**Background**
Corrugated-board plants stack bundles of flat cartons on pallets, much of it still by hand. The integrators who build fenced palletizing cells for these plants need a four-axis palletizing robot arm with its pedestal and a clamp gripper, delivered as one unit. They already have a control cabinet with four servo drives and the stop circuit. We plan 1,000 units a year.

**Goals**
- Carry 180 kg, gripper included, out to 3.15 m from the turning axis.
- Hold bundles 500 to 580 mm wide and up to 40 kg, always level.
- Set them down 1.3 to 2.5 m from the axis, with their undersides 0.4 to 2.2 m above the floor.
- Turn ±180° at the waist. The three main axes run at 130°/s and the tool at 300°/s, on which the integrators' cell timing rests.
- Repeat a position within 0.5 mm.
- Cost no more than €45,000 to make, without the cabinet.

**Constraints**
- Stand on a floor area 1.2 m square and weigh no more than 2,500 kg in all, the limit of the plants' forklifts.
- Run on 400 V three-phase, with a mean draw of 9.5 kW, and on air at 6 bar.
- Take other tools with the ISO 9409-1-125 bolt pattern.
- Loss of power or air must not drop a bundle or let the arm sink.
- If the control fails, each main axis must be stopped mechanically at the end of its travel, from full speed with the rated load. Parts that are spent in this may be renewed.
- Work indoors in paper dust. Gears must stay sealed from it.

**Design reasoning**

**What the stack asks of the arm**

The load case is 180 kg at 3.15 m: 180 × 9.81 × 3.15 = 5.6 kN m about the waist before the arm's own weight. With the arm I estimate 17 kN m at rest and 31 kN m when the load is lifted during a full-speed swing.

Links of 1,280 and 1,350 mm, a shoulder 300 mm ahead of the waist and a tool 260 mm ahead of the wrist give the reach. The links may come no nearer than 20° to a straight line. The reach is then 300 + 260 + √(1,280² + 1,350² + 2 × 1,280 × 1,350 × cos 20°) = 3,150 mm.

The jaws end 640 mm below the flange, and that sets the pedestal. Bolted to the floor, the arm could not place a bundle at 2.2 m at all: the forearm rises at most 20° above level, so the wrist gets 1,740 mm above the shoulder, and 2,270 are needed. On a 1.8 m pedestal the lower arm would have to lean 94° to reach the near, low corner, and it stops at 85°. At 1.4 m that corner needs 75°, and all four corners lie inside the travel.

**Keeping the bundle level without a fifth motor**

One choice is a serial arm with motors at elbow and wrist. A main motor and reducer weigh 88 kg, which at the elbow adds 88 × 9.81 × 1.28 = 1,100 N m to the shoulder. Levelling would need a further drive.

I use parallelograms instead. Both arm motors stay on the turret. One turns the lower arm, the other a 525 mm crank on the same axis, which moves the forearm's tail through a rod. Two more link loops, joined by a bell crank at the elbow, hold the wrist level. The short sides of these loops stand at 19° and 136°, so neither folds flat. The tightest is the upper loop, 16° from flat with the forearm at its steepest. This also saves a motor and reducer, which serves the cost aim.

**Half the shoulder's load goes to springs**

The shoulder would hold an estimated 8,050 N m. The reducer is rated at 4,900. A counterweight giving 4,200 N m at half a metre would weigh 860 kg and break the 2,500 kg limit. Three nested compression springs in a can, between a pin above the shoulder and the elbow axis, pull with up to 14.6 kN at a lever of 288 mm: 4,200 N m at the end of travel, and somewhat less at full reach. The drive then holds about 4,200 at most. The motor also heats less, which helps the mean power.

**What each axis has in hand**

| Axis | Needs | Has |
|---|---|---|
| Waist | 4,100 kg m² (estimate) brought to 130°/s | 7,800 N m peak, so 1.2 s |
| Shoulder | 4,200 N m held | 4,900 rated, 12,250 peak |
| Crank | 4,100 N m held (estimate) | 4,900 rated, 12,250 peak |
| Tool | 180 kg, 960 mm long: 14 kg m², and some 50 with the motor's rotor and the gears (estimate); 1,300 N m for full speed in 0.2 s | 1,900 N m peak |

The three main axes use one type of 6 kW motor, and shoulder and crank one type of 192.75:1 reducer. Fewer kinds to buy serves the cost aim. At 130°/s the motors of shoulder and crank turn at 4,180 rpm, under their 4,500. The waist has a 22:82 gear pair ahead of a hollow 37.34:1 reducer, which leaves its middle free for cables. Its main bearings allow 34.3 kN m of tilt, and 78 for a moment, against the 31 of that swing.

Each main motor has a 60 N m brake. At shoulder and crank that holds 60 × 192.75 = 11,600 N m, enough even without the springs.

**Stopping a runaway**

The shoulder carries an estimated 3.5 kJ at full speed. A rubber block would give much of that back and throw the arm. I use aluminium cups that fold once and are then replaced. The shoulder's are 44 mm across with a 32 mm bore, and are calculated to take 5.2 kJ in 28 mm. The crank's are 36 mm across. They sit on posts of the turret at 230 mm radius and meet horns on the links, so with the drive off most of the blow bypasses the reducer's teeth.

A fixed stop at the waist would cost about 18° of the full turn, the width of stop and lug. A 50 mm steel bar that rocks 17° either way gives the whole ±180°. It bends in a full-speed run and is renewed.

**Iron castings, milled only where something fits**

Turret, arms, crank, links and wrist are ductile iron, sand cast. Welded boxes would need jigs, stress relief and much fitting for these offset shapes. At 1,000 a year patterns and core boxes pay, and only the seats are milled, which serves the cost aim. In return the shapes take 1.5° of draft, 3 mm of stock on milled faces, and openings that hold the cores. The forearm's walls are 10 mm, the lower arm's 14 mm.

Pins and shafts are 42CrMo4; the gears are case-hardened and ground. The pedestal is welded from 80 × 8 mm square tube with braces in the lower bays. Its legs stand upright, because a splay of more than 3° would outgrow the floor area. The seats for the robot's feet are milled after welding.

**Joints that stay tight and clean**

Elbow and wrist turn on opposed taper roller bearings, preloaded by shims for the sake of repeatability. The link eyes have sealed double-row units. Reducer cases and motor spigots carry O-rings, and lip seals close the shafts against dust.

**Holding a carton bundle**

One jaw is fixed and one slides on two profile rails, driven by a 63 mm cylinder of 200 mm stroke. The opening runs from 442 to 642 mm. At 6 bar the jaws press with 1,870 N. With friction of 0.3 on both sides they hold 1,120 N against a bundle's 390 N. Lifted with 0.3 g in a full-speed swing at 2.5 m, it asks for √((1.3 × 390)² + (40 × 2.27² × 2.5)²) = 720 N. The valve clamps at rest, and a check valve on the cylinder traps the air if the supply fails. Beams and plates are aluminium, to leave payload for the bundle.

**Cables and air**

One 26 mm trunk rises through the waist and is free to twist over 570 mm. Branches go to the turret's motors, and one runs inside both arms to the wrist, held on each side of the pivots. A rotary union passes air and five circuits to the gripper, so the tool can turn ±360°.

**Assembly and service**

The base is pinned and bolted to the pedestal, then come the waist reducer and the turret. Lower arm and crank are joined on the bench and hoisted in; their reducers enter from outside. Forearm, rod, links, wrist and balancer follow, then the harness, the gripper and the base's covers. The elbow's shim is reached by taking off the bell crank alone. The base's wiring is reached from above, and from below through the pedestal.

**Check against the brief**

- 180 kg at 3.15 m: reach met; the load is within the drives' and bearings' ratings by estimate, to be tested.
- Bundle held level: met, since opposite sides of each levelling loop are equal, and an eye 0.15 mm off its place, the most allowed, tilts the flange by 0.02° to 0.07°, depending on the pose. Bundle width: met, 442 to 642 mm. Grip on 40 kg: to be tested on real cartons.
- Placing range: met at all four corners, with the lower arm at −27° to 79° (−42° to 85° allowed) and the crank at 11° to 112° (−20° to 120°).
- Waist ±180°: met. Main axes at 130°/s: within motor speeds, to be tested; the maker must still confirm 130 / 6 = 21.7 rpm for their reducers.
- Tool at 300°/s: within the motor's speed; the reducer's maker must still confirm it for short turns. That is 50 rpm, and the reducer is rated for 40 without pause. With half a turn out and back for each bundle, the tool would average 40 rpm, or 240°/s, only at a bundle every 360 / 240 = 1.5 s, and the waist takes 1.2 s merely to gain full speed.
- Repeatability of 0.5 mm and mean power of 9.5 kW: to be tested.
- Floor area: met, 1,064 mm over the feet. Mass: met, about 2,150 kg.
- 400 V, 6 bar and tool pattern: met, the last by eleven M10 and a 10 mm pin hole on a 125 mm circle.
- Loss of power or air: met by brakes, valve and check valve; leakage over time is to be tested.
- Mechanical stops: to be tested at the ends of each range, the buffers by crushing a cup from each lot of bar. Missed at the shoulder if the motor still pushes: its 12,250 N m and up to 4,200 from the weight add 16,450 × 28 / 230 = 2,000 J to the 3.5 kJ, and the cups take 5.2. Before release they must become longer, to crush further at the same force. That shifts the horns on the lower arm, and the rear link, which passes the arm within a few millimetres when a cup is crushed, must be led further aside. The balancer's springs must also be given room for the longer travel. At the crank a pushing motor and up to 4,100 N m from the weight add 16,350 × 26 / 230 = 1,800 J, which leaves 2,000 of its cups' 3.8 kJ for the moving masses. Their energy is still to be worked out, as is the waist bar's bend, 45° from the turning masses alone, with the motor's 7,800 N m added. Cups or bar must grow if they fall short. Missed too where lower arm and crank fold to within 20° of a line first. Two small polyurethane buffers there take only a slow overrun, and the controller must prevent a fast one. Before release, crushable stops must take their place, sized for both axes closing at full speed with the rated load. The lower arm must be reshaped to sink them, since stops taller than the buffers would meet the links sooner and cut the reach; this will add some weight to the arm. None of these changes is in the model yet: it still has the shoulder's short cups, the two polyurethane buffers, and the lower arm, rear link and balancer in their present shape.
- Sealed gears: met by layout, to be tested in dust.
- €45,000: not costed, so not shown; the parts list must be priced before release. Shared motors and reducers, the linkage and the castings serve it.

After any hard stop the reducer must be checked, since the blow loads its main bearings sideways. The thick places of the turret, lower arm and forearm may hold small voids, so the first castings are to be sectioned or X-rayed.

design.py (build123d, millimetres) builds the pieces and their assembly, and ends with product, the parts list, where each made piece names the folder of its shop programs. Its other words: bodies: what moves as one, the first standing still; joins: how the copies of a body hold; joints: a tree, each at 0 in the pose drawn; stops: copies that meet at the end of a range; loops: pins that close a linkage; couples: gears, screws, belts and cables; followers: pushed along until they touch; springs: their two ends; order: each copy with the way it comes from, and how far; show: about six seconds of the product at work; stands: false if it is held, hung or bolted down; mounted: what a wall, door or bench holds; pushed: stays until it is moved on; yearly: how many are made in a year; spec: the ratings, loads, sizes and flows of such a product; drives: what moves each axis; tools: tool points with their payload; unit: two parts of one bought reducer or screw; harnesses: wires and cables with their ends, holds and runs, cut to length; tolerances: datums, sizes and fits that matter, by piece. Part 1 of 5:

FILE: design.py
"""Four-axis parallel-link palletizing robot, 180 kg at 3.15 m, on its pedestal, with a clamp gripper for carton bundles.

Arms and links are drawn lying: x along the link, z along its pivots and toward the viewer. A "lane" is such a z,
measured from the robot's middle plane.
The linkage is open: the robot works in a fenced cell, whose gates are in the controller's stop circuit.
"""

import math
from bisect import bisect
from collections import defaultdict, namedtuple
from contextlib import contextmanager
from functools import cache
from itertools import accumulate

from build123d import *


# ---------------------------------------------------------------- skeleton
PEDESTAL_H = 1400
SHOULDER_OUT, SHOULDER_UP = 300, 814.5
LOWER_ARM_L, FOREARM_L, CRANK_L = 1280, 1350, 525
TOOL_OUT, TOOL_DOWN = 260, 247
LEAN, DROOP, TOOL_TURN = 32, 29, -11
SHOULDER_RANGE, CRANK_RANGE = (-42, 85), (-20, 120)
FOLD = 20  # the controller keeps crank and lower arm so many degrees out of line
REAR_ARM = Vector(490, 0).rotate(Axis.Z, 19)  # short side of the lower levelling loop
FRONT_ARM = Vector(460, 0).rotate(Axis.Z, 136)  # short side of the upper levelling loop
BALANCER_FOOT = Vector(-20, 288)  # its lower pin, from the shoulder axis

# ---------------------------------------------------------------- lanes
CARRIER_LANE = 185  # output faces of the shoulder reducers
CHEEK_IN, CHEEK_OUT = 197, 335
ROD_LANE = 132
FORK, FORK_R = (74, 102, 162, 192), 60  # the two ears round a drive rod eye
LINK_LANE = -166.5
BELL_LANES = (-247, -197)
BRACKET_LANES = (-316, -266)
TOWER_LANES = (-137, -104)
BALANCER_LANE = 330

DRAFT = 1.5  # degrees, on all castings
DRAFT_SLOPE = math.tan(math.radians(DRAFT))
STOCK = 3  # on cast faces that are milled
TOOLING_D = 9  # holes by which castings are screwed to the machine's table
LEAD = 1  # lead-in of bores and shaft ends
EDGE_BREAK, SAW_BREAK, CAST_ROUND = 0.5, 0.3, 2  # on machined, sawn and cast edges that a hand meets
FACED_ROUND = 8  # on the rim of a cast boss, so that facing leaves a blunt edge
SEAT_FLANK = 45  # degrees, round a raised seat, so that milling leaves a blunt edge
TIGHT, SLIP = 0.02, 0.06  # interference of bearing rings (M7 and m6), play of pilots
FLOAT = 1.5  # behind a bearing ring that slides in its seat (H7)
PLUG_FACE = 36  # spot face under a screw plug's sealing ring, DIN 3852
PITCH = {3: 0.5, 4: 0.7, 5: 0.8, 6: 1, 8: 1.25, 10: 1.5, 12: 1.75, 16: 2, 20: 2.5, 24: 3}
CLEAR = {3: 3.4, 4: 4.5, 5: 5.5, 6: 6.6, 8: 9, 10: 11, 12: 13.5, 16: 17.5, 20: 22}
HEAD = {3: 5.5, 4: 7, 5: 8.5, 6: 10, 8: 13, 10: 16, 12: 18, 16: 24, 20: 30}
UP = (Align.CENTER, Align.CENTER, Align.MIN)
DOWN = (Align.CENTER, Align.CENTER, Align.MAX)
FLIP = Rot(180, 0, 0)
SIDES = (Location(), FLIP)  # near and far face of a link
UPRIGHT = Rot(90, 0, 0)  # stands a lying link up in the arm's plane


# ================================================================ ways of building
def ring_of(d, angles, z=0):
    """Places on a circle: at the angles given, or so many evenly."""
    angles = [360 * k / angles for k in range(angles)] if isinstance(angles, int) else angles
    return [Rot(0, 0, a) * Pos(d / 2, 0, z) for a in angles]


def grid_of(xs, ys, z=0):
    return [Pos(x, y, z) for x in xs for y in ys]


def within(frames, places):
    """Each place in each frame."""
    return [frame * place for frame in (frames if isinstance(frames, (list, tuple)) else [frames]) for place in places]


def belt(*wheels):
    """The outline that a belt takes anticlockwise round circles (x, y, r); a negative r is a hollow."""
    if len(wheels) == 1:
        return Pos(*wheels[0][:2]) * Face(Wire.make_circle(wheels[0][2]))
    normals = []
    for (x0, y0, r0), (x1, y1, r1) in zip(wheels, wheels[1:] + wheels[:1]):
        normals.append(math.atan2(y1 - y0, x1 - x0) - math.acos((r0 - r1) / math.hypot(x1 - x0, y1 - y0)))
    on = lambda wheel, a: Vector(wheel[0] + wheel[2] * math.cos(a), wheel[1] + wheel[2] * math.sin(a))
    edges = []
    for k, wheel in enumerate(wheels):
        a, b = normals[k - 1], normals[k]
        wrap = (b - a) % math.tau if wheel[2] > 0 else -((a - b) % math.tau)
        edges += [Edge.make_three_point_arc(on(wheel, a), on(wheel, a + wrap / 2), on(wheel, b)), Edge.make_line(on(wheel, b), on(wheels[(k + 1) % len(wheels)], b))]
    return Face(Wire(edges))


def oblong(x0, x1, y0, y1, r):
    return belt((x0 + r, y0 + r, r), (x1 - r, y0 + r, r), (x1 - r, y1 - r, r), (x0 + r, y1 - r, r))


def prism(outline, z0, z1):
    return Solid.extrude(Pos(0, 0, z0) * outline, (0, 0, z1 - z0))


def pad(outline, foot, top, edge=0, draft=DRAFT, heel=0):
    """A drafted rise (or pocket) from the level foot to the level top, whose far edge is rounded; heel rounds a foot that stands free."""
    with BuildPart() as rise:
        extrude(outline, abs(top - foot), taper=draft)
        if edge:
            fillet(rise.faces().sort_by(Axis.Z)[-1].edges(), edge)
        if heel:
            fillet(rise.faces().sort_by(Axis.Z)[0].edges(), heel)
    return Pos(0, 0, foot) * (rise.solid() if top > foot else rise.solid().mirror(Plane.XY))


def slab(outline, z0, z1, parting, edge=0):
    """A cast plate or boss, drafted both ways from its parting."""
    return pad(outline, parting, z0, edge).fuse(pad(outline, parting, z1, edge))


@cache
def spun(*corners):
    """A solid of revolution about z through corners (r, z) or (r, z, fillet)."""
    with BuildPart() as solid:
        with BuildSketch(Plane.XZ) as half:
            add(Face(Wire.make_polygon([c[:2] for c in corners])))
            for r, z, radius in (c for c in corners if len(c) == 3):
                fillet(half.vertices().sort_by_distance((r, z))[0], radius)
        revolve(axis=Axis.Z)
    return solid.part


def tube(bore, d, z0, z1):
    return spun((bore / 2, z0), (d / 2, z0), (d / 2, z1), (bore / 2, z1))


# A drilled hole: its place has z out of the metal. depth is that of the full diameter.
Drill = namedtuple("Drill", "place d depth tap thread pitch sink ream", defaults=(0, 0, 0, 0, False))
# A milled round seat: its place is the middle of its floor. cored: the opening that the casting brings; island: a spigot left standing.
# A fit has a lead-in at its mouth; lead gives one to another seat.
Seat = namedtuple("Seat", "place d depth cored fit island lead", defaults=(0, False, 0, False))
# A milled flat round a window: its place is the middle of the face; margin: how far it runs past the outline.
Land = namedtuple("Land", "place outline window margin", defaults=(8,))
# A bore circlip, DIN 472, and its groove
Circlip = namedtuple("Circlip", "bore t width groove slot")


def circlip_groove(place, clip):
    return Seat(place, clip.groove, clip.slot, clip.bore)


def tapped(places, m, thread, pitch=0):
    pitch = pitch or PITCH[m]
    return [Drill(p, round(m - pitch + 0.01, 1), thread + 3 * pitch, m, thread, pitch) for p in places]


def drilled(places, d, depth, ream=False):
    return [Drill(p, d, depth, ream=ream) for p in places]


def countersunk(places, m, depth, sunk=0):
    return [Drill(p, CLEAR[m], depth, sink=2.24 * m + 2 * sunk) for p in places]


def broken(holes):
    """Holes that stay open, with their mouths' edges broken."""
    return [h._replace(sink=(h.tap or h.d) + 2 * EDGE_BREAK) for h in holes]


def cut_holes(holes):
    tools = []
    for h in holes:
        r, wide = h.d / 2, (h.tap or h.d) / 2
        thread = [(r, -h.thread), (wide, -h.thread)] if h.tap else []
        mouth = [(wide, wide - h.sink / 2), (h.sink / 2 + 2, 2)] if h.sink else [(wide, 2)]
        tools.append(h.place * spun((0, -h.depth - 0.6 * r), (r, -h.depth), *thread, *mouth, (0, 2)))
    if tools:
        add(tools, mode=Mode.SUBTRACT)


def cut_seats(seats):
    tools = []
    for s in seats:
        r, top = s.d / 2, s.depth + 0.5
        mouth = [(r, s.depth - LEAD), (r + LEAD + 0.5, top)] if s.fit or s.lead else [(r, top)]
        tools.append(s.place * spun((s.island / 2, 0), (r, 0), *mouth, (s.island / 2, top)))
    if tools:
        add(tools, mode=Mode.SUBTRACT)


def casting(skin, cores, seats, holes, grooves=(), lands=()):
    """A link as it is made: the pattern's body, less its cores, milled and drilled."""
    with BuildPart() as link:
        add(skin)
        add(cores, mode=Mode.SUBTRACT)
        cut_seats(seats)
        for groove in grooves:
            add(groove.place * tube(0, groove.d, 0, groove.depth), mode=Mode.SUBTRACT)
        for land in lands:
            add(land.place * prism(offset(land.outline, land.margin).face(), 0, 2 * STOCK), mode=Mode.SUBTRACT)
        cut_holes(holes)
    return link.part


# A turned piece: steps (d, length) or threads (d, length, pitch) from z = 0 up, outside and inside.
Turned = namedtuple("Turned", "outer inner holes crown", defaults=((), (), 0))


def contour(steps, way=1):
    """Corners (r, z) along stepped diameters, each exposed edge chamfered; way is -1 for a bore."""
    corners, z = [], 0
    for k, (d, length, *_) in enumerate(steps):
        below, above = (min(LEAD, max(way * (d - steps[j][0]) / 2, 0)) if 0 <= j < len(steps) else LEAD for j in (k - 1, k + 1))
        corners += [(d / 2 - way * below, z), (d / 2, z + below), (d / 2, z + length - above), (d / 2 - way * above, z + length)]
        z += length
    return list(dict.fromkeys((round(r, 4), round(z, 4)) for r, z in corners))


def length_of(steps):
    return sum(step[1] for step in steps)


def threads_of(piece):
    return [{"male": male, "d": s[0], "pitch": s[2], "from": [0, 0, length_of(steps[:k])], "to": [0, 0, length_of(steps[:k + 1])]}
            for male, steps in ((True, piece.outer), (False, piece.inner)) for k, s in enumerate(steps) if len(s) == 3]


def turned(piece):
    outer, top = contour(piece.outer), length_of(piece.outer)
    if piece.crown:  # the upper edge of the largest diameter is rounded
        k = max(range(len(outer)), key=lambda i: outer[i])
        outer[k:k + 2] = [(outer[k][0], outer[k + 1][1], piece.crown)]
    with BuildPart() as part:
        add(spun(*outer, *(contour(piece.inner, -1)[::-1] if piece.inner else [(0, top), (0, 0)])))
        cut_holes(piece.holes)
    return part.part


# A flat piece, lying on z = 0. windows are cut with the outline; holes are drilled, seats milled.
Plate = namedtuple("Plate", "outline t windows holes seats", defaults=((), (), ()))


def rounds(places, d):
    return [belt((p.position.X, p.position.Y, d / 2)) for p in places]


def open_windows(piece):
    """The windows of a plate that a finger enters."""
    return [window for window in piece.windows if window.bounding_box().size.X > 20]


def flat(piece, edge=0):
    """A plate; edge breaks its outline and its open windows on both faces."""
    with BuildPart() as plate:
        with BuildSketch():
            add(piece.outline)
            for window in piece.windows:
                add(window, mode=Mode.SUBTRACT)
        extrude(amount=piece.t)
        if edge:
            rims = [wire for face in plate.faces().filter_by(Plane.XY) for wire in face.wires().sort_by(SortBy.LENGTH)[-1 - len(open_windows(piece)):]]
            chamfer([e for wire in rims for e in wire.edges()], edge)
        cut_seats(piece.seats)
        cut_holes(piece.holes)
    return plate.part


def cross_section(x, y0, y1, z0, z1, n, mid, slope):
    """The outline across a link at x, widest at the parting mid. n: 2 an ellipse, 6 nearly square. Both halves lean in by slope."""
    y, half, edges = (y0 + y1) / 2, (y1 - y0) / 2, []
    for high in (z1 - mid, z0 - mid):
        lean = min(slope * abs(high), 0.6 * half)
        turns = [k * math.pi / 400 for k in range(401)]
        rise = [abs(math.sin(t)) ** (2 / n) if 0 < k < 400 else 0 for k, t in enumerate(turns)]
        fine = [Vector(x, y + (half - lean * r) * math.copysign(abs(math.cos(t)) ** (2 / n), math.cos(t)), mid + high * r) for t, r in zip(turns, rise)]
        run = [0, *accumulate((b - a).length for a, b in zip(fine, fine[1:]))]
        spots = [(bisect(run, s := run[-1] * k / 12) - 1, s) for k in range(1, 12)]
        points = [fine[0], *(fine[i] + (fine[i + 1] - fine[i]) * ((s - run[i]) / (run[i + 1] - run[i])) for i, s in spots), fine[-1]]
        ways = [Vector(0, -lean, way * high).normalized() * (run[-1] / 12) for way in (1, -1)]
        edges.append(Edge.make_spline(points, ways, parameters=list(range(13)), scale=False))
    return Wire(edges)


def evened(rows, count=24):
    """Rows at even steps, on curves through the given ones that never overshoot them."""
    steps = [b[0] - a[0] for a, b in zip(rows, rows[1:])]
    rates = [[(v - u) / h for u, v in zip(a, b)] for a, b, h in zip(rows, rows[1:], steps)]
    slopes = [rates[0], *([2 * p * q / (p + q) if p * q > 0 else 0 for p, q in zip(a, b)] for a, b in zip(rates, rates[1:])), rates[-1]]
    out = []
    for i in range(count):
        s, k = i * sum(steps) / (count - 1), 0
        while k < len(steps) - 1 and s > steps[k]:
            s, k = s - steps[k], k + 1
        t, h = s / steps[k], steps[k]
        out.append([(1 + 2 * t) * (1 - t) ** 2 * a + t * (1 - t) ** 2 * h * p + t * t * (3 - 2 * t) * b + t * t * (t - 1) * h * q for a, b, p, q in zip(rows[k], rows[k + 1], slopes[k], slopes[k + 1])])
    return out


def sculpted(rows, wall=0):
    """A smooth solid along x through rows (x, y0, y1, z0, z1, n, mid); with a wall, the room inside it."""
    rows = evened([(x, y0 + wall, y1 - wall, z0 + wall, z1 - wall, n, mid) for x, y0, y1, z0, z1, n, mid in rows])
    return Solid.make_loft([cross_section(*row, math.tan(math.radians(2 * DRAFT))) for row in rows])


# ================================================================ bought drives
# Cycloidal reducers, output face on z = 0. Outside diameter, ratio and ratings are those of their sizes; pilots, bolt circles and
# bores are fitted to the housings; teeth, lobes and pins are plain, and the output seal is one with the main bearing
Reducer = namedtuple("Reducer", "carrier length body flange flange_z case_circle case_angles case_m hollow sun cranks bolt_circle spread bolt_m grip seal_z drain", defaults=(None,))
WAIST_MOTOR_ANGLE = 60
WAIST_PORT, WRIST_PORT = Drill(Pos(36, 90), 12, 20), Drill(Rot(0, 0, 105) * Pos(58, 0), 8, 12)  # the oil drains through the carriers, and so deep into what lies under them
WAIST_BOLT_ANGLES = [a for a in range(0, 360, 15) if a not in (WAIST_MOTOR_ANGLE, 105, 120, 240, 255)]  # none under the motor and the cheeks
WAIST_RV = Reducer(360, 130, 440, 520, (80, 108), 480, WAIST_BOLT_ANGLES, 12, 76, 126, 236, 300, (-24, -8, 8, 24), 16, 106, 120, WAIST_PORT)
SHOULDER_RV = Reducer(262, 112, 320, 370, (95, 129), 346, [15 * k for k in range(24)], 12, 40, 56, 156, 216, (-24, -8, 8, 24), 16, 92, 80)
WRIST_RV = Reducer(150, 62, 190, 250, (10, 32), 233, [30 * k - 135 for k in range(10)], 8, 36, 48, 96, 96, (-21, 0, 21), 10, 51, 43, WRIST_PORT)
# The waist's main bearings allow 34.3 kN m of tilt, and 78 for a moment. The rated load gives 17 at full reach, 26 at most in a swing
# at full speed, and 31 if it is lifted with 0.3 g meanwhile.
WAIST_RATIO, SHOULDER_RATIO = 37.34, 192.75
POSTS = (60, 180, 300)
THROW = 1.5  # of the crankshafts
O_RING_GROOVE = {2: (1.6, 2.7), 3: (2.4, 4)}  # depth and width, by the cord: 20 % squeeze
ORing = namedtuple("ORing", "bore cord z")


def o_ring(bore, cord):
    return Torus((bore + cord) / 2, cord / 2)


def case_o_ring(rv):
    return ORing(rv.body - 5, 3, rv.seal_z)


def carrier_o_ring(rv):
    return ORing(rv.carrier - 18, 3, O_RING_GROOVE[3][0] / 2)


def shaft_groove(d, ring):
    depth, width = O_RING_GROOVE[ring.cord]
    return tube(d - 2 * depth, d + 1, ring.z - width / 2, ring.z + width / 2)


def face_groove(ring):
    depth, width = O_RING_GROOVE[ring.cord]
    return tube(ring.bore + ring.cord - width, ring.bore + ring.cord + width, 0, depth)


def carrier_bolts(rv, z=0):
    return ring_of(rv.bolt_circle, [post + a for post in POSTS for a in rv.spread], z)


def case_bolts(rv, z=0):
    return ring_of(rv.case_circle, rv.case_angles, z)


def carrier_posts(rv, grown):
    with BuildSketch() as posts:
        for post in POSTS:
            arc = Edge.make_circle(rv.bolt_circle / 2, start_angle=post + rv.spread[0], end_angle=post + rv.spread[-1])
            SlotArc(arc, 2 * (rv.bolt_m + grown))
    return posts.sketch


def reducer_case(rv, tapped_flange=False):
    with BuildPart() as case:
        add(tube(1.08 * rv.carrier, rv.body - SLIP, 8, rv.length))
        add(tube(1.08 * rv.carrier, rv.flange, *rv.flange_z))
        add([tube(0, 1.1 * rv.carrier, 0, 0.3 * rv.length), tube(0, 1.1 * rv.carrier, 0.7 * rv.length, 2 * rv.length), shaft_groove(rv.body, case_o_ring(rv))], mode=Mode.SUBTRACT)
        with Locations(*case_bolts(rv, rv.flange_z[1])):
            Cylinder(*((rv.case_m / 2, 30) if tapped_flange else (CLEAR[rv.case_m] / 2, 40)), align=DOWN, mode=Mode.SUBTRACT)
    return case.part


def reducer_carrier(rv):
    with BuildPart() as carrier:
        add([tube(rv.hollow, rv.carrier - SLIP, 0, 0.3 * rv.length), tube(rv.sun + 0.1, rv.carrier - SLIP, 0.7 * rv.length, rv.length)])
        extrude(carrier_posts(rv, 0), rv.length)
        with Locations(*carrier_bolts(rv, rv.length)):
            CounterBoreHole(CLEAR[rv.bolt_m] / 2, HEAD[rv.bolt_m] / 2 + 1, rv.length - rv.grip)
        with Locations(*ring_of(rv.cranks, 3, 8)):
            Cylinder(0.06 * rv.carrier, rv.length, align=UP, mode=Mode.SUBTRACT)
        add(face_groove(carrier_o_ring(rv)), mode=Mode.SUBTRACT)
        if rv.drain:
            add(rv.drain.place * tube(0, rv.drain.d, 0, 0.3 * rv.length), mode=Mode.SUBTRACT)
    return carrier.part


def reducer_disc(rv):
    with BuildPart() as disc:
        with BuildSketch():
            Circle(0.54 * rv.carrier - THROW - 0.5)
            Circle(rv.hollow / 2 + 2 * THROW, mode=Mode.SUBTRACT)
            add(carrier_posts(rv, 2 * THROW), mode=Mode.SUBTRACT)
            with PolarLocations(rv.cranks / 2, 3):
                Circle(0.08 * rv.carrier, mode=Mode.SUBTRACT)
        extrude(amount=0.2 * rv.length - 0.5)
    return disc.part


def reducer_crankshaft(rv):
    """With its two eccentrics and its planet gear."""
    with BuildPart() as shaft:
        add(tube(0, 0.12 * rv.carrier, 8, rv.length + 2))
        with Locations((THROW, 0, 0.3 * rv.length), (-THROW, 0, 0.5 * rv.length)):
            Cylinder(0.08 * rv.carrier, 0.2 * rv.length, align=UP)
        add(tube(0, rv.cranks - rv.sun - 1, rv.length + 2, rv.length + 10))
    return shaft.part


def ball_bearing(bore, d, width):
    wall = (d - bore) / 7
    with BuildPart() as bearing:
        add([tube(bore, bore + 2 * wall, 0, width), tube(d - 2 * wall, d, 0, width)])
        with Locations((0, 0, width / 2)):
            Torus((d + bore) / 4, min(wall, 0.45 * width))
    return bearing.part


def reducer_bearing(rv):
    return ball_bearing(rv.carrier, 1.1 * rv.carrier, 0.3 * rv.length - 8)


# Spur stages ahead of the two hollow reducers; seat: the gear's underside above the output face
Stage = namedtuple("Stage", "module pinion gear width seat spigot circle m hub bearing bearing_z")
WAIST_STAGE = Stage(3, 22, 82, 30, 154, 90, 112, 8, 130, (85, 110, 13), 189)
WRIST_STAGE = Stage(2, 39, 81, 14, 83, 44, 64, 6, 76, (40, 52, 7), 100)
WAIST_OFFSET, WRIST_OFFSET = (s.module * (s.pinion + s.gear) / 2 for s in (WAIST_STAGE, WRIST_STAGE))


def hollow_input(rv, stage):
    with BuildPart() as shaft:
        add(tube(rv.hollow, rv.sun, 0.7 * rv.length + 1, stage.seat))
        add(tube(rv.hollow, stage.hub, max(rv.length + 11, stage.seat - 16), stage.seat))
        add(tube(rv.hollow, stage.spigot - 0.02, stage.seat, stage.bearing_z))
        add(tube(rv.hollow, stage.bearing[0] + TIGHT / 2, stage.seat, stage.bearing_z + stage.bearing[2]))  # k5
        chamfer(shaft.edges().group_by(Axis.Z)[-1].sort_by(SortBy.RADIUS)[-1], LEAD / 2)
        with Locations(*ring_of(stage.circle, 6, stage.seat)):
            Cylinder(stage.m / 2, 2 * stage.m, align=DOWN, mode=Mode.SUBTRACT)
    return shaft.part


# AC servo motors: flange face on z = 0, shaft down
Motor = namedtuple("Motor", "side length flange spigot circle m shaft journal shoulder reach key end_m")
MAIN_MOTOR = Motor(180, 290, 18, 114.3, 200, 12, 35, 45, 20, 83, 10, 10)
WRIST_MOTOR = Motor(130, 330, 16, 110, 145, 8, 22, 30, 16, 40, 6, 6)
KEY_PROUD, SPIGOT_L = 3, 6
MOTOR_SEALS = {MAIN_MOTOR: (62, 7), WRIST_MOTOR: (47, 7)}  # DIN 3760, outside and width: they keep the gear oil out of winding and brake
SOCKET_X = (18, -18)  # power, resolver


def motor_bolts(motor, z=0):
    return ring_of(motor.circle, [45, 135, 225, 315], z)


def motor_o_ring(motor):
    return ORing(round(motor.spigot), 2, -O_RING_GROOVE[2][0] / 2)


def motor_seats(place, motor, cored, depth=SPIGOT_L + 2):
    """The recess for the O-ring round a motor's spigot, and the pilot under it."""
    recess, width = O_RING_GROOVE[2]
    return [Seat(place * Pos(0, 0, -recess), motor.spigot + 2 * width, recess, cored), Seat(place * Pos(0, 0, -depth), motor.spigot, depth - recess, cored, True)]


def motor_sockets(motor):
    """Mouths of the power and the resolver socket."""
    if motor is WRIST_MOTOR:
        return [Pos(x, 0, motor.length + 8) for x in SOCKET_X]
    return [Pos(x, 4 - motor.side / 2, motor.length - 28) * UPRIGHT for x in SOCKET_X]


def octagon(across, diagonal):
    with BuildSketch() as outline:
        Rectangle(across, across)
        Rectangle(diagonal, diagonal, rotation=45, mode=Mode.INTERSECT)
        fillet(outline.vertices(), 12)
    return outline.sketch


def motor_housing(motor):
    shield, (seal_d, seal_w) = 0.58 * motor.length, MOTOR_SEALS[motor]
    with BuildPart() as housing:
        extrude(octagon(motor.side, motor.circle + 3 * motor.m), motor.flange)
        extrude(octagon(motor.side - 4, motor.circle - 2 * motor.m - 2), 0.8 * motor.length)
        Cylinder(motor.spigot / 2 - 0.01, SPIGOT_L, align=DOWN)
        add([tube(0, motor.side - 22, 24, shield), tube(0, motor.side - 22, shield + 18, motor.length)], mode=Mode.SUBTRACT)
        add([tube(0, motor.journal + 0.1, -SPIGOT_L, 6), tube(0, motor.journal + 30, 6, motor.length)], mode=Mode.SUBTRACT)
        add(tube(0, seal_d, -SPIGOT_L, seal_w - SPIGOT_L), mode=Mode.SUBTRACT)
        with Locations(*motor_bolts(motor)):
            Cylinder(CLEAR[motor.m] / 2, motor.flange, align=UP, mode=Mode.SUBTRACT)
    return housing.part


def motor_cover(motor):
    foot = 0.8 * motor.length
    with BuildPart() as cover:
        extrude(Pos(0, 0, foot) * octagon(motor.side - 18, motor.side - 4), motor.length - foot)
        fillet(cover.faces().sort_by(Axis.Z)[-1].edges(), 8)
        for mouth, d in zip(motor_sockets(motor), (28, 16)):
            add(mouth * tube(0, d, -10, 0))
        add(tube(0, motor.side - 30, foot, motor.length - 5), mode=Mode.SUBTRACT)
        heads = ring_of(motor.side - 32, [45, 135, 225, 315], motor.length)  # its four screws are drawn as one with it
        add([head * spun((0, 0), (4.75, 0), (4.75, 2.8, 2), (0, 2.8)) for head in heads])
        add([head * hexagon(3, 1, 3) for head in heads], mode=Mode.SUBTRACT)
    return cover.part


def motor_stator(motor):
    """The laminated core with its end windings."""
    bore, r, top = 0.28 * motor.side + 1, motor.side / 2 - 11, 0.58 * motor.length - 2
    return spun((bore + 3, 26, 4), (r - 4, 26, 4), (r - 4, 38), (r, 38), (r, top - 12), (r - 4, top - 12), (r - 4, top, 4), (bore + 3, top, 4), (bore + 3, top - 12), (bore, top - 12), (bore, 38), (bore + 3, 38))


def motor_rotor(motor):
    with BuildPart() as rotor:
        add(tube(0, motor.shaft, -motor.reach, 0))
        chamfer(rotor.edges().sort_by(Axis.Z)[0], LEAD)
        add([tube(0, motor.journal - 0.04, -motor.shoulder, 0.8 * motor.length + 20), tube(0, 0.56 * motor.side, 38, 0.58 * motor.length - 14)])
        with Locations((motor.shaft / 2, 0, -motor.shoulder - 2)):  # parallel key, DIN 6885
            Box(2 * KEY_PROUD, motor.key, motor.reach - motor.shoulder - 5, align=DOWN)
        add(tube(0, motor.end_m, -motor.reach, 3 * motor.end_m - motor.reach), mode=Mode.SUBTRACT)
    return rotor.part


def motor_bearing(motor):
    return ball_bearing(motor.journal, motor.journal + 30, 16)


def motor_seal(motor):
    return lip_seal(motor.journal - 0.04, *MOTOR_SEALS[motor])


def motor_brake(motor):
    """Friction plate, armature and magnet body."""
    bore, r, foot, top = motor.journal / 2 + 0.5, motor.side / 2 - 16, 0.58 * motor.length + 18, 0.8 * motor.length
    return spun((bore, foot), (r, foot), (r, foot + 6), (r - 8, foot + 6), (r - 8, foot + 12), (r, foot + 12), (r, top), (bore, top))


def motor_resolver(motor):
    return tube(motor.journal + 1, motor.journal + 36, 0.8 * motor.length, 0.8 * motor.length + 22)


def cut_keyway(motor, z0, z1):
    with Locations((motor.shaft / 4 + KEY_PROUD + 0.3, 0, z0)):
        Box(motor.shaft / 2, motor.key, z1 - z0, align=UP, mode=Mode.SUBTRACT)


COVER_D, COVER_T, COVER_H = 436, 20, 50
MOTOR_LANE = CHEEK_OUT + COVER_H
INPUT_GEAR_SCREW = Pos(0, 0, -MAIN_MOTOR.reach - 15) * FLIP


def make_shoulder_input_gear():
    """It is keyed and screwed to the motor's shaft; drawn in the motor's frame."""
    with BuildPart() as gear:
        add(tube(0, SHOULDER_RV.sun, -MAIN_MOTOR.reach - 25, -MAIN_MOTOR.shoulder))
        add(tube(0, MAIN_MOTOR.shaft, -MAIN_MOTOR.reach - 2, 0), mode=Mode.SUBTRACT)
        cut_keyway(MAIN_MOTOR, -MAIN_MOTOR.reach, 0)
        with Locations(INPUT_GEAR_SCREW * Pos(0, 0, 10)):
            CounterBoreHole(CLEAR[10] / 2, HEAD[10] / 2 + 1, 10)
    return gear.part


# ================================================================ bearings, seals and screws
Taper = namedtuple("Taper", "bore d width cone cup")
ELBOW_BEARING = Taper(80, 140, 28.25, 26, 22)  # 30216
WRIST_BEARING = Taper(50, 90, 21.75, 20, 17)  # 30210
EYE_BEARING = (40, 80, 45)  # sealed double-row taper roller unit
BELL_BEARING = (70, 125, 59)  # matched pair 30214
BALANCER_BEARING = (35, 65, 35)  # sealed double-row taper roller unit, greased for life
CRANK_BEARING = (100, 180, 34)  # 6220-2RS
EYE_CIRCLIP, BELL_CIRCLIP = Circlip(EYE_BEARING[1], 2.5, 6, 83.5, 2.65), Circlip(BELL_BEARING[1], 4, 7, 129, 4.15)
SHIM_T, SUPPORT_RING_T = 1, 3.5  # the shim is nominal; it is chosen in steps of 0.05 to preload the opposed bearings
KM8, KM14 = (40, 58, 9, 1.5), (70, 92, 12, 2)  # lock nuts: thread, outside, height, pitch


def raceway(bearing, z):
    return 0.41 * bearing.d + 0.27 * z


def taper_cup(b):
    return spun((raceway(b, 0) + 0.04, 0), (b.d / 2, 0, 1.5), (b.d / 2, b.cup), (raceway(b, b.cup) + 0.04, b.cup))


def taper_cone(b):
    """The inner ring with its row of rollers."""
    low, high, rib = b.width - b.cone, b.width - 5, 0.36 * b.d
    return spun((b.bore / 2, low), (rib - 3, low), (rib - 3, low + 2), (raceway(b, low + 1), low + 1), (raceway(b, high - 2), high - 2), (rib + 3, high), (rib + 3, b.width), (b.bore / 2, b.width, 1.5))


def twin_race(bore, d, width, play):
    r, step = (d + bore) / 4 + play, (d - bore) / 8
    return [(r + step, 0), (r + step, 0.1 * width), (r, 0.45 * width), (r, 0.55 * width), (r + step, 0.9 * width), (r + step, width)]


def twin_outer(bore, d, width):
    return spun((d / 2, 0, 1), (d / 2, width, 1), *twin_race(bore, d, width, 0.04)[::-1])


def twin_inner(bore, d, width):
    return spun(*twin_race(bore, d, width, 0), (bore / 2, width, 1), (bore / 2, 0, 1))


def ball_race(bore, d, width, outer):
    """A ring of a deep groove ball bearing; the inner one carries the row of balls."""
    wall, ball = (d - bore) / 7, (d - bore) / 7 + 0.04 * outer
    with BuildPart() as ring:
        add(tube(d - 2 * wall, d, 0, width) if outer else tube(bore, bore + 2 * wall, 0, width))
        with Locations((0, 0, width / 2)):
            Torus((d + bore) / 4, ball, mode=Mode.SUBTRACT if outer else Mode.ADD)
    return ring.part


def lip_seal(bore, d, width):
    r, rim = bore / 2, d / 2
    return spun((r + 2, 0), (rim, 0), (rim, width), (rim - 2.5, width), (rim - 2.5, 3), (r + 4, 3), (r + 4, width - 1), (r + 2, width - 1), (r, 0.7 * width))


def end_cap(d, width):
    return spun((0, width - 2.5), (d / 2 - 2.5, width - 2.5), (d / 2 - 2.5, 0), (d / 2, 0), (d / 2, width, 1), (0, width))


def circlip(clip):
    """Of even width"""
    with BuildPart() as ring:
        add(tube(clip.groove - 2 * clip.width, clip.groove, 0, clip.t))
        Box(clip.groove, 10, 3 * clip.t, align=(Align.MIN, Align.CENTER, Align.CENTER), mode=Mode.SUBTRACT)
        with Locations(*grid_of((math.sqrt((clip.groove - clip.width) ** 2 / 4 - 8 ** 2),), (-8, 8))):
            Hole(1.5)
    return ring.part


def shim(bore, d, t):
    return tube(bore + 0.2, d - 0.3, 0, t)


def lock_nut(m, d, height, _pitch):
    with BuildPart() as nut:
        add(spun((m / 2, 0), (d / 2 - 4, 0), (d / 2, 2.5), (d / 2, height), (m / 2, height)))
        with PolarLocations(d / 2, 4):
            Box(5, 7, 3 * height, mode=Mode.SUBTRACT)
    return nut.part


def cut_hexagon(across, top, depth):
    with BuildSketch(Plane.XY.offset(top)) as socket:
        RegularPolygon(across / 2, 6, major_radius=False)
    extrude(socket.sketch, -depth, mode=Mode.SUBTRACT)


def hexagon(across, z0, z1):
    with BuildPart() as bar:
        with BuildSketch(Plane.XY.offset(z0)):
            RegularPolygon(across / 2, 6, major_radius=False)
        extrude(amount=z1 - z0)
    return bar.part


def nut(m, across, height):
    with BuildPart() as body:
        add(hexagon(across, 0, height))
        Hole(m / 2)
    return body.part


def set_screw(m, length):
    with BuildPart() as screw:
        add(spun((0, -length), (m / 2 - 0.6, -length), (m / 2, 0.6 - length), (m / 2, 0), (0, 0)))
        cut_hexagon(m / 2, 0, m / 2)
    return screw.part


def cap_screw(m, length):
    with BuildPart() as screw:
        add(spun((0, -length), (m / 2 - 0.6, -length), (m / 2, 0.6 - length), (m / 2, 0), (HEAD[m] / 2, 0), (HEAD[m] / 2, 0.9 * m), (HEAD[m] / 2 - 0.1 * m, m), (0, m)))
        cut_hexagon(round(0.83 * m), m, 0.55 * m)
    return screw.part


def sunk_screw(m, length):
    with BuildPart() as screw:
        add(spun((0, -length), (m / 2 - 0.6, -length), (m / 2, 0.6 - length), (m / 2, -0.62 * m), (1.12 * m, 0), (0, 0)))
        cut_hexagon(round(0.63 * m), 0, 0.44 * m)
    return screw.part


def draw_dowel(d, length):
    return turned(Turned([(d + TIGHT, length)], holes=tapped([Pos(0, 0, length)], 10, 18)))


def make_oil_plug():
    with BuildPart() as plug:
        add([tube(0, 20, -14, 0), tube(0, 30, 0, 8)])
        cut_hexagon(10, 8, 7)
    return plug.part


GREASE_PLUG, SMALL_PLUG, BREATHER = (16, 10, 1.5), (10, 8, 1), (12, 8, 1.5)  # thread, length, pitch
BUNDLE_STOP_D, BUNDLE_STOP_STUD = 50, 12
# A polyurethane block, cast on a steel plate that two sunk screws hold
Buffer = namedtuple("Buffer", "length width height plate m screw")
LINK_BUFFER = Buffer(80, 25, 20, 3, 6, 12)


def make_breather():
    """A flat hexagon with a disc of sintered bronze, which is drawn solid"""
    m, length, _ = BREATHER
    with BuildPart() as breather:
        add([tube(0, m, -length, 0), hexagon(17, 0, 5)])
        add([tube(0, 8, -length, 2), tube(0, 13, 4.5, 5)], mode=Mode.SUBTRACT)
    return breather.part


def make_bundle_stop():
    return spun((0, -BUNDLE_STOP_STUD), (5, -BUNDLE_STOP_STUD), (5, 0), (BUNDLE_STOP_D / 2, 0), (BUNDLE_STOP_D / 2, BUNDLE_STOP_D, 5), (0, BUNDLE_STOP_D))


def buffer_screws(size, z=0):
    return ring_of(size.length - 24, 2, z)


def buffer(size):
    with BuildPart() as block:
        Box(size.length, size.width, size.height, align=UP)
        fillet(block.edges().filter_by(Axis.Z), 4)
        with Locations(*buffer_screws(size, size.height)):
            CounterBoreHole(CLEAR[size.m] / 2, HEAD[size.m] / 2 + 0.5, size.height - size.plate)
    return block.part


TRUNK_D, ARM_BUNDLE_D, MOTOR_BUNDLE_D = 26, 16, 12


def clip_eye(d):
    """The bundle's axis, from a P-clip's screw hole; it runs along y."""
    return Pos(-d / 2 - 10, 0, d / 2 + 3)


def p_clip(d):
    with BuildPart() as clip:
        add(prism(oblong(-d / 2 - 11, 7.5, -7.5, 7.5, 2), 0, 2))
        add(clip_eye(d) * UPRIGHT * tube(d, d + 5.6, -8.5, 8.5))
        Cylinder(3.2, 10, mode=Mode.SUBTRACT)
    return clip.part


def clip_under(d, x, y, heading):
    """The screw of a P-clip that holds a bundle at x, y, 0 along a heading."""
    return Pos(x, y) * Rot(0, 0, heading - 90) * clip_eye(d).inverse()


# ================================================================ pivots
# A flanged pin: flange diameter and thickness, body diameter, and its screws (circle, count, thread)
Flanged = namedtuple("Flanged", "flange t body circle count m")
PIN = Flanged(84, 7, 50, 67, 4, 6)
ELBOW_FLANGE = Flanged(156, 12, 100, 128, 10, 10)
WRIST_STUB = Flanged(96, 7, 62, 79, 6, 6)
WRIST_RECESS = WRIST_STUB.t + SHIM_T
ELBOW_LANES = (30, 86, 100, 105, 140)  # cable slot, back of the bearing, hub face, ear, flange seat
WRIST_LANES = (30, 68, 80, 85, 131)
ROD_PIN_LANE = FORK[3] - PIN.t
LINK_PIN_L, TOWER_PIN_L = 54, 33
BELL_PIN_LANE = LINK_LANE - EYE_BEARING[2] / 2 - LINK_PIN_L
TOWER_PIN_LANE = LINK_LANE + EYE_BEARING[2] / 2 + TOWER_PIN_L
FRAME_PIN_LANE = BRACKET_LANES[0] + PIN.t
BELL_BEARING_LANE = 194  # outside the front link's lane
BALANCER_EYE_T, BALANCER_PIN_D = 40, 50
BALANCER_BOSS_LANE = BALANCER_LANE - BALANCER_EYE_T / 2 - 10


def plugged_way(place, depth, d=8, plug=GREASE_PLUG):
    """A way for grease or oil, with the thread of its taper plug."""
    m, length, pitch = plug
    return [*tapped([place], m, length + 4 * pitch, pitch), *drilled([place], d, depth)]


def flange_screws(pin, z=0):
    return ring_of(pin.circle, pin.count, z)


def flange_seats(place, pin, through):
    """The sunk seat of a flanged pin, and the bore under it."""
    return [Seat(place, pin.flange + 1, pin.t, pin.body - 2 * STOCK, lead=True), Seat(place * Pos(0, 0, -through - 0.5), pin.body, through + 0.5, pin.body - 2 * STOCK, True)]


def flange_taps(place, pin):
    return tapped(within(place, flange_screws(pin)), pin.m, 2 * pin.m)


def bore_core(place, d, z0, z1):
    return place * tube(0, d - 2 * STOCK, z0, z1)


def hub_seats(x, bearing, lanes, face):
    """Both faces of a hub, and the blind seats of its opposed taper roller bearings."""
    floor = lanes[1] - bearing.width
    return [seat for side in SIDES for seat in (Seat(side * Pos(x, 0, lanes[2]), face, STOCK, bearing.d - 2 * STOCK), Seat(side * Pos(x, 0, floor), bearing.d - TIGHT, lanes[2] - floor, bearing.d - 14, True))]


def hub_cores(x, bearing, lanes):
    floor, r = lanes[1] - bearing.width, bearing.d / 2
    return [side * Pos(x, 0) * spun((0, floor - 4), (r - 7, floor - 4, 3), (r - 7, floor + STOCK), (r - STOCK, floor + 2 * STOCK), (r - STOCK, lanes[2] + 10), (0, lanes[2] + 10)) for side in SIDES]


def gear_bearing_seat(output, stage, cored):
    """The bearing above a centre gear floats in it."""
    _, d, width = stage.bearing
    return Seat(output * Pos(0, 0, stage.bearing_z + width + FLOAT) * FLIP, d, width + FLOAT, cored, True)


def flanged_pin(pin, *steps, outboard=()):
    """Steps from the tip to the flange, and what stands beyond it."""
    top = length_of(steps) + pin.t
    return Turned([*steps, (pin.flange, pin.t), *outboard], holes=countersunk(flange_screws(pin, top), pin.m, pin.t))


def eye_pin(seat, body):
    pin = flanged_pin(PIN, (KM8[0], 8.5, KM8[3]), (KM8[0] - 2.4, 3), (EYE_BEARING[0] + TIGHT, seat - 0.5), (PIN.body - 0.03, body))
    return pin._replace(holes=pin.holes + tapped([Pos(0, 0, length_of(pin.outer))], 16, 20))  # for the puller


def with_grease_way(piece):
    """The thread of its plug also takes the puller."""
    top = Pos(0, 0, length_of(piece.outer))
    return piece._replace(holes=[*piece.holes, *plugged_way(top, top.position.Z + 1)])


def with_end_screw(piece):
    return piece._replace(holes=[*piece.holes, *tapped([Pos(0, 0, length_of(piece.outer))], 10, 24)])


ROD_SLEEVE_L = ROD_LANE - EYE_BEARING[2] / 2 - FORK[0] + 2.5
BALANCER_COLLAR = (44, 3.5)  # on journal and washer: they clamp the bearing's inner ring, and leave 1 mm beside the eye
BALANCER_JOURNAL = [BALANCER_COLLAR, (BALANCER_BEARING[0] - TIGHT, BALANCER_BEARING[2] - 0.5)]
BALANCER_JOURNAL_LANE = BALANCER_LANE - BALANCER_BEARING[2] / 2 - BALANCER_COLLAR[1]
ROD_PIN = eye_pin(EYE_BEARING[2] + ROD_SLEEVE_L, ROD_PIN_LANE - ROD_LANE - EYE_BEARING[2] / 2)
LINK_PIN = eye_pin(EYE_BEARING[2], LINK_PIN_L)
TOWER_PIN = eye_pin(EYE_BEARING[2], TOWER_PIN_L)
FRAME_PIN = eye_pin(EYE_BEARING[2], LINK_PIN_L + BELL_PIN_LANE - FRAME_PIN_LANE)
ROD_SLEEVE = Turned([(PIN.body - 0.03, ROD_SLEEVE_L)], [(EYE_BEARING[0] + SLIP, ROD_SLEEVE_L)])
# The wrist's stubs slide in their cones, whose load never turns. A shim under each flange sets the preload, and is changed with
# bearing and seal in place
WRIST_SHAFT = with_grease_way(flanged_pin(WRIST_STUB, (WRIST_BEARING.bore - TIGHT, WRIST_BEARING.cone), (WRIST_STUB.body - 0.03, WRIST_LANES[4] + SHIM_T - WRIST_LANES[1])))
WRIST_SHIM = Plate(belt((0, 0, WRIST_STUB.flange / 2)), SHIM_T, [belt((0, 0, WRIST_STUB.body / 2 + 0.2)), *rounds(flange_screws(WRIST_STUB), CLEAR[WRIST_STUB.m])])
# One shaft runs through the elbow and carries the balancer's moment to both bearings. Its nut clamps the bell crank's bearing against
# a step. That bearing presses on the far cone through support ring, shim and sleeve, which all ride on the shaft outside the seals,
# so the shim is changed by taking off the bell crank alone. The sleeve floats in the far ear
ELBOW_FACE, CONE_LANE = ELBOW_LANES[4] + ELBOW_FLANGE.t, ELBOW_LANES[1] - ELBOW_BEARING.cone
ELBOW_BORE, ELBOW_TUBE_D, CENTRE_HOLE = 95, 124, 8
ELBOW_SHIM_LANE = BELL_BEARING_LANE - SUPPORT_RING_T - SHIM_T
ELBOW_SHAFT = with_end_screw(flanged_pin(ELBOW_FLANGE, (KM14[0], 10.5, KM14[3]), (KM14[0] - 3, 4), (BELL_BEARING[0] - TIGHT, BELL_BEARING[2] - 0.5), (ELBOW_BEARING.bore - TIGHT, BELL_BEARING_LANE + CONE_LANE),
                                         (ELBOW_BEARING.bore + TIGHT, ELBOW_BEARING.cone), (ELBOW_FLANGE.body - 0.03, ELBOW_LANES[4] - ELBOW_LANES[1]),
                                         outboard=[(90, 70), (72, BALANCER_JOURNAL_LANE - ELBOW_FACE - 70), *BALANCER_JOURNAL]))
ELBOW_SLEEVE = Turned(*([(d, ELBOW_SHIM_LANE - ELBOW_LANES[1])] for d in (ELBOW_FLANGE.body - 0.03, ELBOW_BEARING.bore)))
BALANCER_PIN = with_end_screw(Turned([(BALANCER_PIN_D + 0.07, 80), (66, BALANCER_JOURNAL_LANE - BALANCER_BOSS_LANE), *BALANCER_JOURNAL]))
PIN_WASHER_STEPS = [BALANCER_COLLAR, (70, 8)]
PIN_WASHER = Turned(PIN_WASHER_STEPS, holes=countersunk([Pos(0, 0, length_of(PIN_WASHER_STEPS))], 10, length_of(PIN_WASHER_STEPS)))
ARM_FACE, CRANK_FACE = 100, 108  # the lanes between which the crank's journal has its collar
CRANK_JOURNAL = Turned([(CRANK_BEARING[0] + TIGHT, CRANK_BEARING[2]), (116, CRANK_FACE - ARM_FACE), (80.09, CARRIER_LANE - CRANK_FACE - 2)])  # its press fit also closes the gear chamber

# ================================================================ hard stops of shoulder and crank
# A post on each cheek has a crush buffer on both sides; the link's horns meet them squarely, just past the ends of the range.
# A buffer is an aluminium cup whose wall bulges at a nearly even force. It stops the rated load from full speed, and is then renewed;
# the drive's peak and the arm's weight leave it unharmed. Each kind fits only its own screw.
# The blow goes from link to turret, past the reducer's teeth, which only brake their motor and stay under their emergency torque.
# Shoulder buffer: 5.2 kJ in 28 mm, at 200 kN. Crank buffer: 3.8 kJ in 26 mm, at 160 kN. Each lot of bar is tried by crushing one.
Cup = namedtuple("Cup", "d bore m screw")
SHOULDER_BUFFER, CRANK_BUFFER = Cup(44, 32, 10, 20), Cup(36, 25, 6, 12)
CUP_L, CUP_FLOOR, CUP_ROOM = 48, 4, 34  # room: the radius that stays free for the bulge
STOP_R, STOP_LANE, STOP_SPREAD, OVERRUN = 230, 162, 19, 0.5  # spread: degrees from a post's middle to a buffer's mouth
ARM_POST, CRANK_POST = 236, 277  # degrees from the rear, over the top
POST_R, POST_END = (190, 280), STOP_LANE - 26
HORN_R, HORN_TIP, HORN_ROOT, NOTCH_R = 256, 35, 40, 170


def crush_buffer(cup):
    with BuildPart() as body:
        add(turned(Turned([(cup.d, CUP_L)])))
        with Locations((0, 0, CUP_L)):
            CounterBoreHole(CLEAR[cup.m] / 2, cup.bore / 2, CUP_L - CUP_FLOOR)
    return body.part


def make_shoulder_buffer():
    return crush_buffer(SHOULDER_BUFFER)


def make_crank_buffer():
    return crush_buffer(CRANK_BUFFER)


def buffer_seat(way):
    """On one side of a post: x points outward, z along the buffer."""
    return Rot(0, 0, way * STOP_SPREAD) * Pos(STOP_R, -way * CUP_L, STOP_LANE) * Rot(-90 * way, 0, 0)

def stop_post():
    """A wedge between its two seats, with a nose that spreads the blow into the cheek."""
    r, (inner, outer) = 6, POST_R
    side = [(buffer_seat(1) * Pos(x - STOP_R, 0, -r)).position for x in (inner, HORN_R)] + [Vector(outer - r, 24)]
    return belt(*((p.X, -p.Y, r) for p in side), *((p.X, p.Y, r) for p in side[::-1]))


def horn_face(post, span, way):
    """In its link's frame, the face that meets a buffer at the upper (1) or lower (-1) stop; it runs outward along x."""
    return Rot(0, 0, post - span[way > 0] - way * (OVERRUN + STOP_SPREAD))


def horn(post, span, way, hub):
    """Its back runs tangent to the hub, and its face is rounded into it."""
    wheels = [(0, 0, hub), (HORN_R - 4, way * (10 - HORN_TIP), 10), (HORN_R, -way * 10, 10), (hub + HORN_ROOT, way * HORN_ROOT, -HORN_ROOT)]
    return horn_face(post, span, way) * belt(*wheels[::way])


def stop_notch(post, span, way, grown=0):
    """The room that post and buffer take in a link, ahead of a horn's face."""
    y0, y1 = sorted((-way * grown, way * (130 + grown)))
    return horn_face(post, span, way) * oblong(NOTCH_R - grown, 330, y0, y1, 20)


# ================================================================ hard stop of the waist
# A bar rocks on a dowel in a pocket of the base, half a turn from the turret's lug. The lug throws it over, and it lies against the
# pocket's wall 2 degrees past either end of the range. A run at full speed with the rated load (10.6 kJ) bends it by 45 degrees,
# with 110 kN; it is then renewed.
BAR_ANGLE, BAR_R, BAR_PIVOT, BAR_MOUTH, BAR_LEAN = 105, 338, 72, 155, 17
BAR_D, BAR_L, BAR_TAIL = 50, 330, 24
BAR_DOWEL, DOWEL_SCREW = (20, 120), (24, 35)  # the set screw keeps the dowel in
BAR_HOME = Rot(0, 0, BAR_ANGLE) * Pos(BAR_R, 0)  # x points outward
BAR_AXLE = BAR_HOME * Pos(0, 0, BAR_PIVOT) * Rot(0, 90, 0)
BAR_BOSS_IN, BAR_BOSS_OUT, BAR_RIB_OUT, POCKET_FLOOR = -46, 56, 112, 42
BAR_WEB = 46  # it leads the dowel from the skirt to the boss round the pocket
STOP_BAR = Turned([(BAR_D, BAR_L)], holes=drilled([Pos(BAR_D / 2, 0, BAR_L - BAR_TAIL) * Rot(0, 90, 0)], BAR_DOWEL[0] + 0.1, BAR_D + 1, ream=True), crown=20)
STOP_LUG_R, STOP_LUG_W, STOP_LUG_FOOT = 372, 56, 280


def bar_pocket_section(z):
    """Its ends touch the leaning bar."""
    lean, r = math.radians(BAR_LEAN), BAR_D / 2 + 1.5 + (z - POCKET_FLOOR) * DRAFT_SLOPE
    half = (z - BAR_PIVOT) * math.tan(lean) + BAR_D / 2 / math.cos(lean)
    return belt((0, r - half, r), (0, half - r, r))


def bar_pocket():
    throat = BAR_PIVOT + 12
    with BuildPart() as pocket:
        loft([Pos(0, 0, z) * bar_pocket_section(z) for z in (throat, BAR_MOUTH + 5)], ruled=True)
        add(pad(bar_pocket_section(throat), throat, POCKET_FLOOR, 8))
    return BAR_HOME * pocket.part


# ================================================================ zeroing
# At the waist's zero two plates stand notch to notch, one on a rib of the turret and one on a post of the base. For the fine setting
# a gauge of diameter 28 is screwed in under the ring, and brought against the stop pin's tip.
# A gauge pin passes through the turret into the level crank, and into the upright lower arm; places from the shoulder axis.
# A gauge with two pins enters wrist housing and tool flange, one above the other.
GAUGE_D, CRANK_GAUGE, ARM_GAUGE = 12, (265, -135), (135, 218)
TOOL_GAUGE_D = 6
RING_TOP, RIBS, RIB_R, RIB_W = 385, 24, 298, 44
ZERO_ANGLE, ZERO_Z = 135, 272
ZERO_R = RIB_R - (RING_TOP - ZERO_Z) * DRAFT_SLOPE
ZERO_MARKS = [Rot(0, 0, ZERO_ANGLE + 90) * Pos(0, -ZERO_R, ZERO_Z) * Rot(0, turn, 0) * Rot(90 + DRAFT, 0, 0) for turn in (0, 180)]  # on the drafted faces of rib and post
ZERO_MARK_SCREWS = grid_of((-8, 8), (45,))
WAIST_GAUGE_R, WAIST_GAUGE_ANGLE, WAIST_GAUGE_D, STOP_PIN_TIP = 282, -22.5, 28, 22
STOP_PIN_ANGLE = WAIST_GAUGE_ANGLE + 2 * math.degrees(math.asin((WAIST_GAUGE_D + STOP_PIN_TIP) / 4 / WAIST_GAUGE_R))

# ================================================================ base
BASE_R, BASE_SKIRT, BASE_H, BASE_FOOT, BOLT_SEAT = 455, 100, 228, 8, 97
BASE_CIRCLE, BASE_CORNERS, BASE_PAIR = 800, (45, 135, 225, 315), 7.5
BASE_BOLTS = ring_of(BASE_CIRCLE, [c + a for c in BASE_CORNERS for a in (-BASE_PAIR, BASE_PAIR)])
BOX_REAR, BOX_HALF, BOX_TOP = 465, 165, 190  # the connector box
SLEEVE_D, SLEEVE_BORE, SLEEVE_FLANGE, SLEEVE_SEAL = 70, 60, (90, 6), (85, 8)
PANEL = Pos(BOX_REAR, 0, 93) * Rot(90, 90, 0)  # rear face; its x runs along +y
PANEL_SCREWS = grid_of((-133, -45, 45, 133), (-68, 68)) + grid_of((-133, 133), (0,))
LID = Pos(370, 0, BOX_TOP + 2)
LID_SCREWS = grid_of((-67, 67), (-127, -42, 42, 127)) + grid_of((0,), (-127, 127))
PANEL_LAND, LID_LAND = Land(PANEL, oblong(-145, 145, -78, 78, 10), oblong(-120, 120, -58, 58, 12), 20), Land(LID, oblong(-78, 78, -138, 138, 10), oblong(-56, 56, -116, 116, 6))
PANEL_SILL = [Pos(BOX_REAR, way * BOX_HALF, BASE_FOOT) for way in (1, -1)]  # the ends of the rear face's lower edge
BASE_FLOOR, HATCH_D, HATCH_OPENING = 24, 640, 580  # the floor, and the cover under it
HATCH = Pos(0, 0, BASE_FOOT + 4) * FLIP
HATCH_SCREWS = ring_of((HATCH_D + HATCH_OPENING) / 2, 16)
GUIDE_PIN_D, GUIDE_PIN_H, GUIDE_PIN_SHANK = 20, 15, 12  # locating pins DIN 6321, one round and one flattened, under two of the feet
GUIDE_PINS = ring_of(BASE_CIRCLE, BASE_CORNERS[::2])
FEET = ring_of(BASE_CIRCLE - 6, BASE_CORNERS)
POST = Pos(385, -BOX_HALF, BASE_FOOT) * Rot(90 - DRAFT, 0, 0)  # on the box's drafted side
POST_SCREWS = grid_of((-12, 12), (150,))
STOP_PIN_D, STOP_PIN_DEPTH = 38, 45
STOP_PIN_AT = Rot(0, 0, STOP_PIN_ANGLE) * Pos(WAIST_GAUGE_R, 0, BOX_TOP - STOP_PIN_DEPTH)
BASE_CEILING = 184  # under the blind holes of the reducer's screws
DRAIN_WAY_L = 120  # from under the carrier's port, between two of its screws, to a plug outside the neck
BASE_DRAIN = WAIST_PORT.place * Pos(0, DRAIN_WAY_L, BASE_H - WAIST_PORT.depth) * Rot(-90, 0, 0)
BATTERY_AT = Pos(380, BOX_HALF, BASE_FOOT) * Rot(DRAFT - 90, 0, 0) * Pos(0, -128)  # on the box's far side
BATTERY_SCREWS = grid_of((-53, 53), (0,))
BASE_EARTH, SCREEN_EARTH = (Pos(280, y, BOX_TOP - 22) * FLIP for y in (95, -18))
BASE_CLIP = Pos(0, 0, 62) * FLIP * clip_under(TRUNK_D, 150, 120, -35)
LIFTING_HOLES = ring_of(780, [75, 165, 195, 255, 285], BASE_SKIRT)
BASE_TOOLING = drilled(LIFTING_HOLES, TOOLING_D, BASE_SKIRT - BASE_FOOT)
BASE_BOSSES = within(ring_of(600, [255, 285], 142), [Rot(0, 88, 0)])  # for the bracket of a waist position switch
SITE_EARTH = Rot(0, 0, -24) * Pos(447, 0, 54) * Rot(0, 75, 0)
BASE_SEATS = [*(Seat(p * FLIP, 206, STOCK) for p in FEET), Seat(HATCH, HATCH_D + 10, HATCH.position.Z - BASE_FOOT, HATCH_OPENING),
              Seat(Pos(0, 0, BASE_H), WAIST_RV.carrier, 5, SLEEVE_D - 2 * STOCK, True),
              Seat(Pos(0, 0, BASE_H - SLEEVE_FLANGE[1]), SLEEVE_FLANGE[0] + 1, SLEEVE_FLANGE[1], SLEEVE_D - 2 * STOCK),
              Seat(Pos(0, 0, BOX_TOP - 1), SLEEVE_D, BASE_H - SLEEVE_FLANGE[1] - BOX_TOP + 1, SLEEVE_D - 2 * STOCK, True),
              *(Seat(p * Pos(0, 0, BOLT_SEAT), 40, BASE_SKIRT - BOLT_SEAT, lead=True) for p in BASE_BOLTS), Seat(STOP_PIN_AT, STOP_PIN_D, STOP_PIN_DEPTH, STOP_PIN_D - 2 * STOCK, True)]
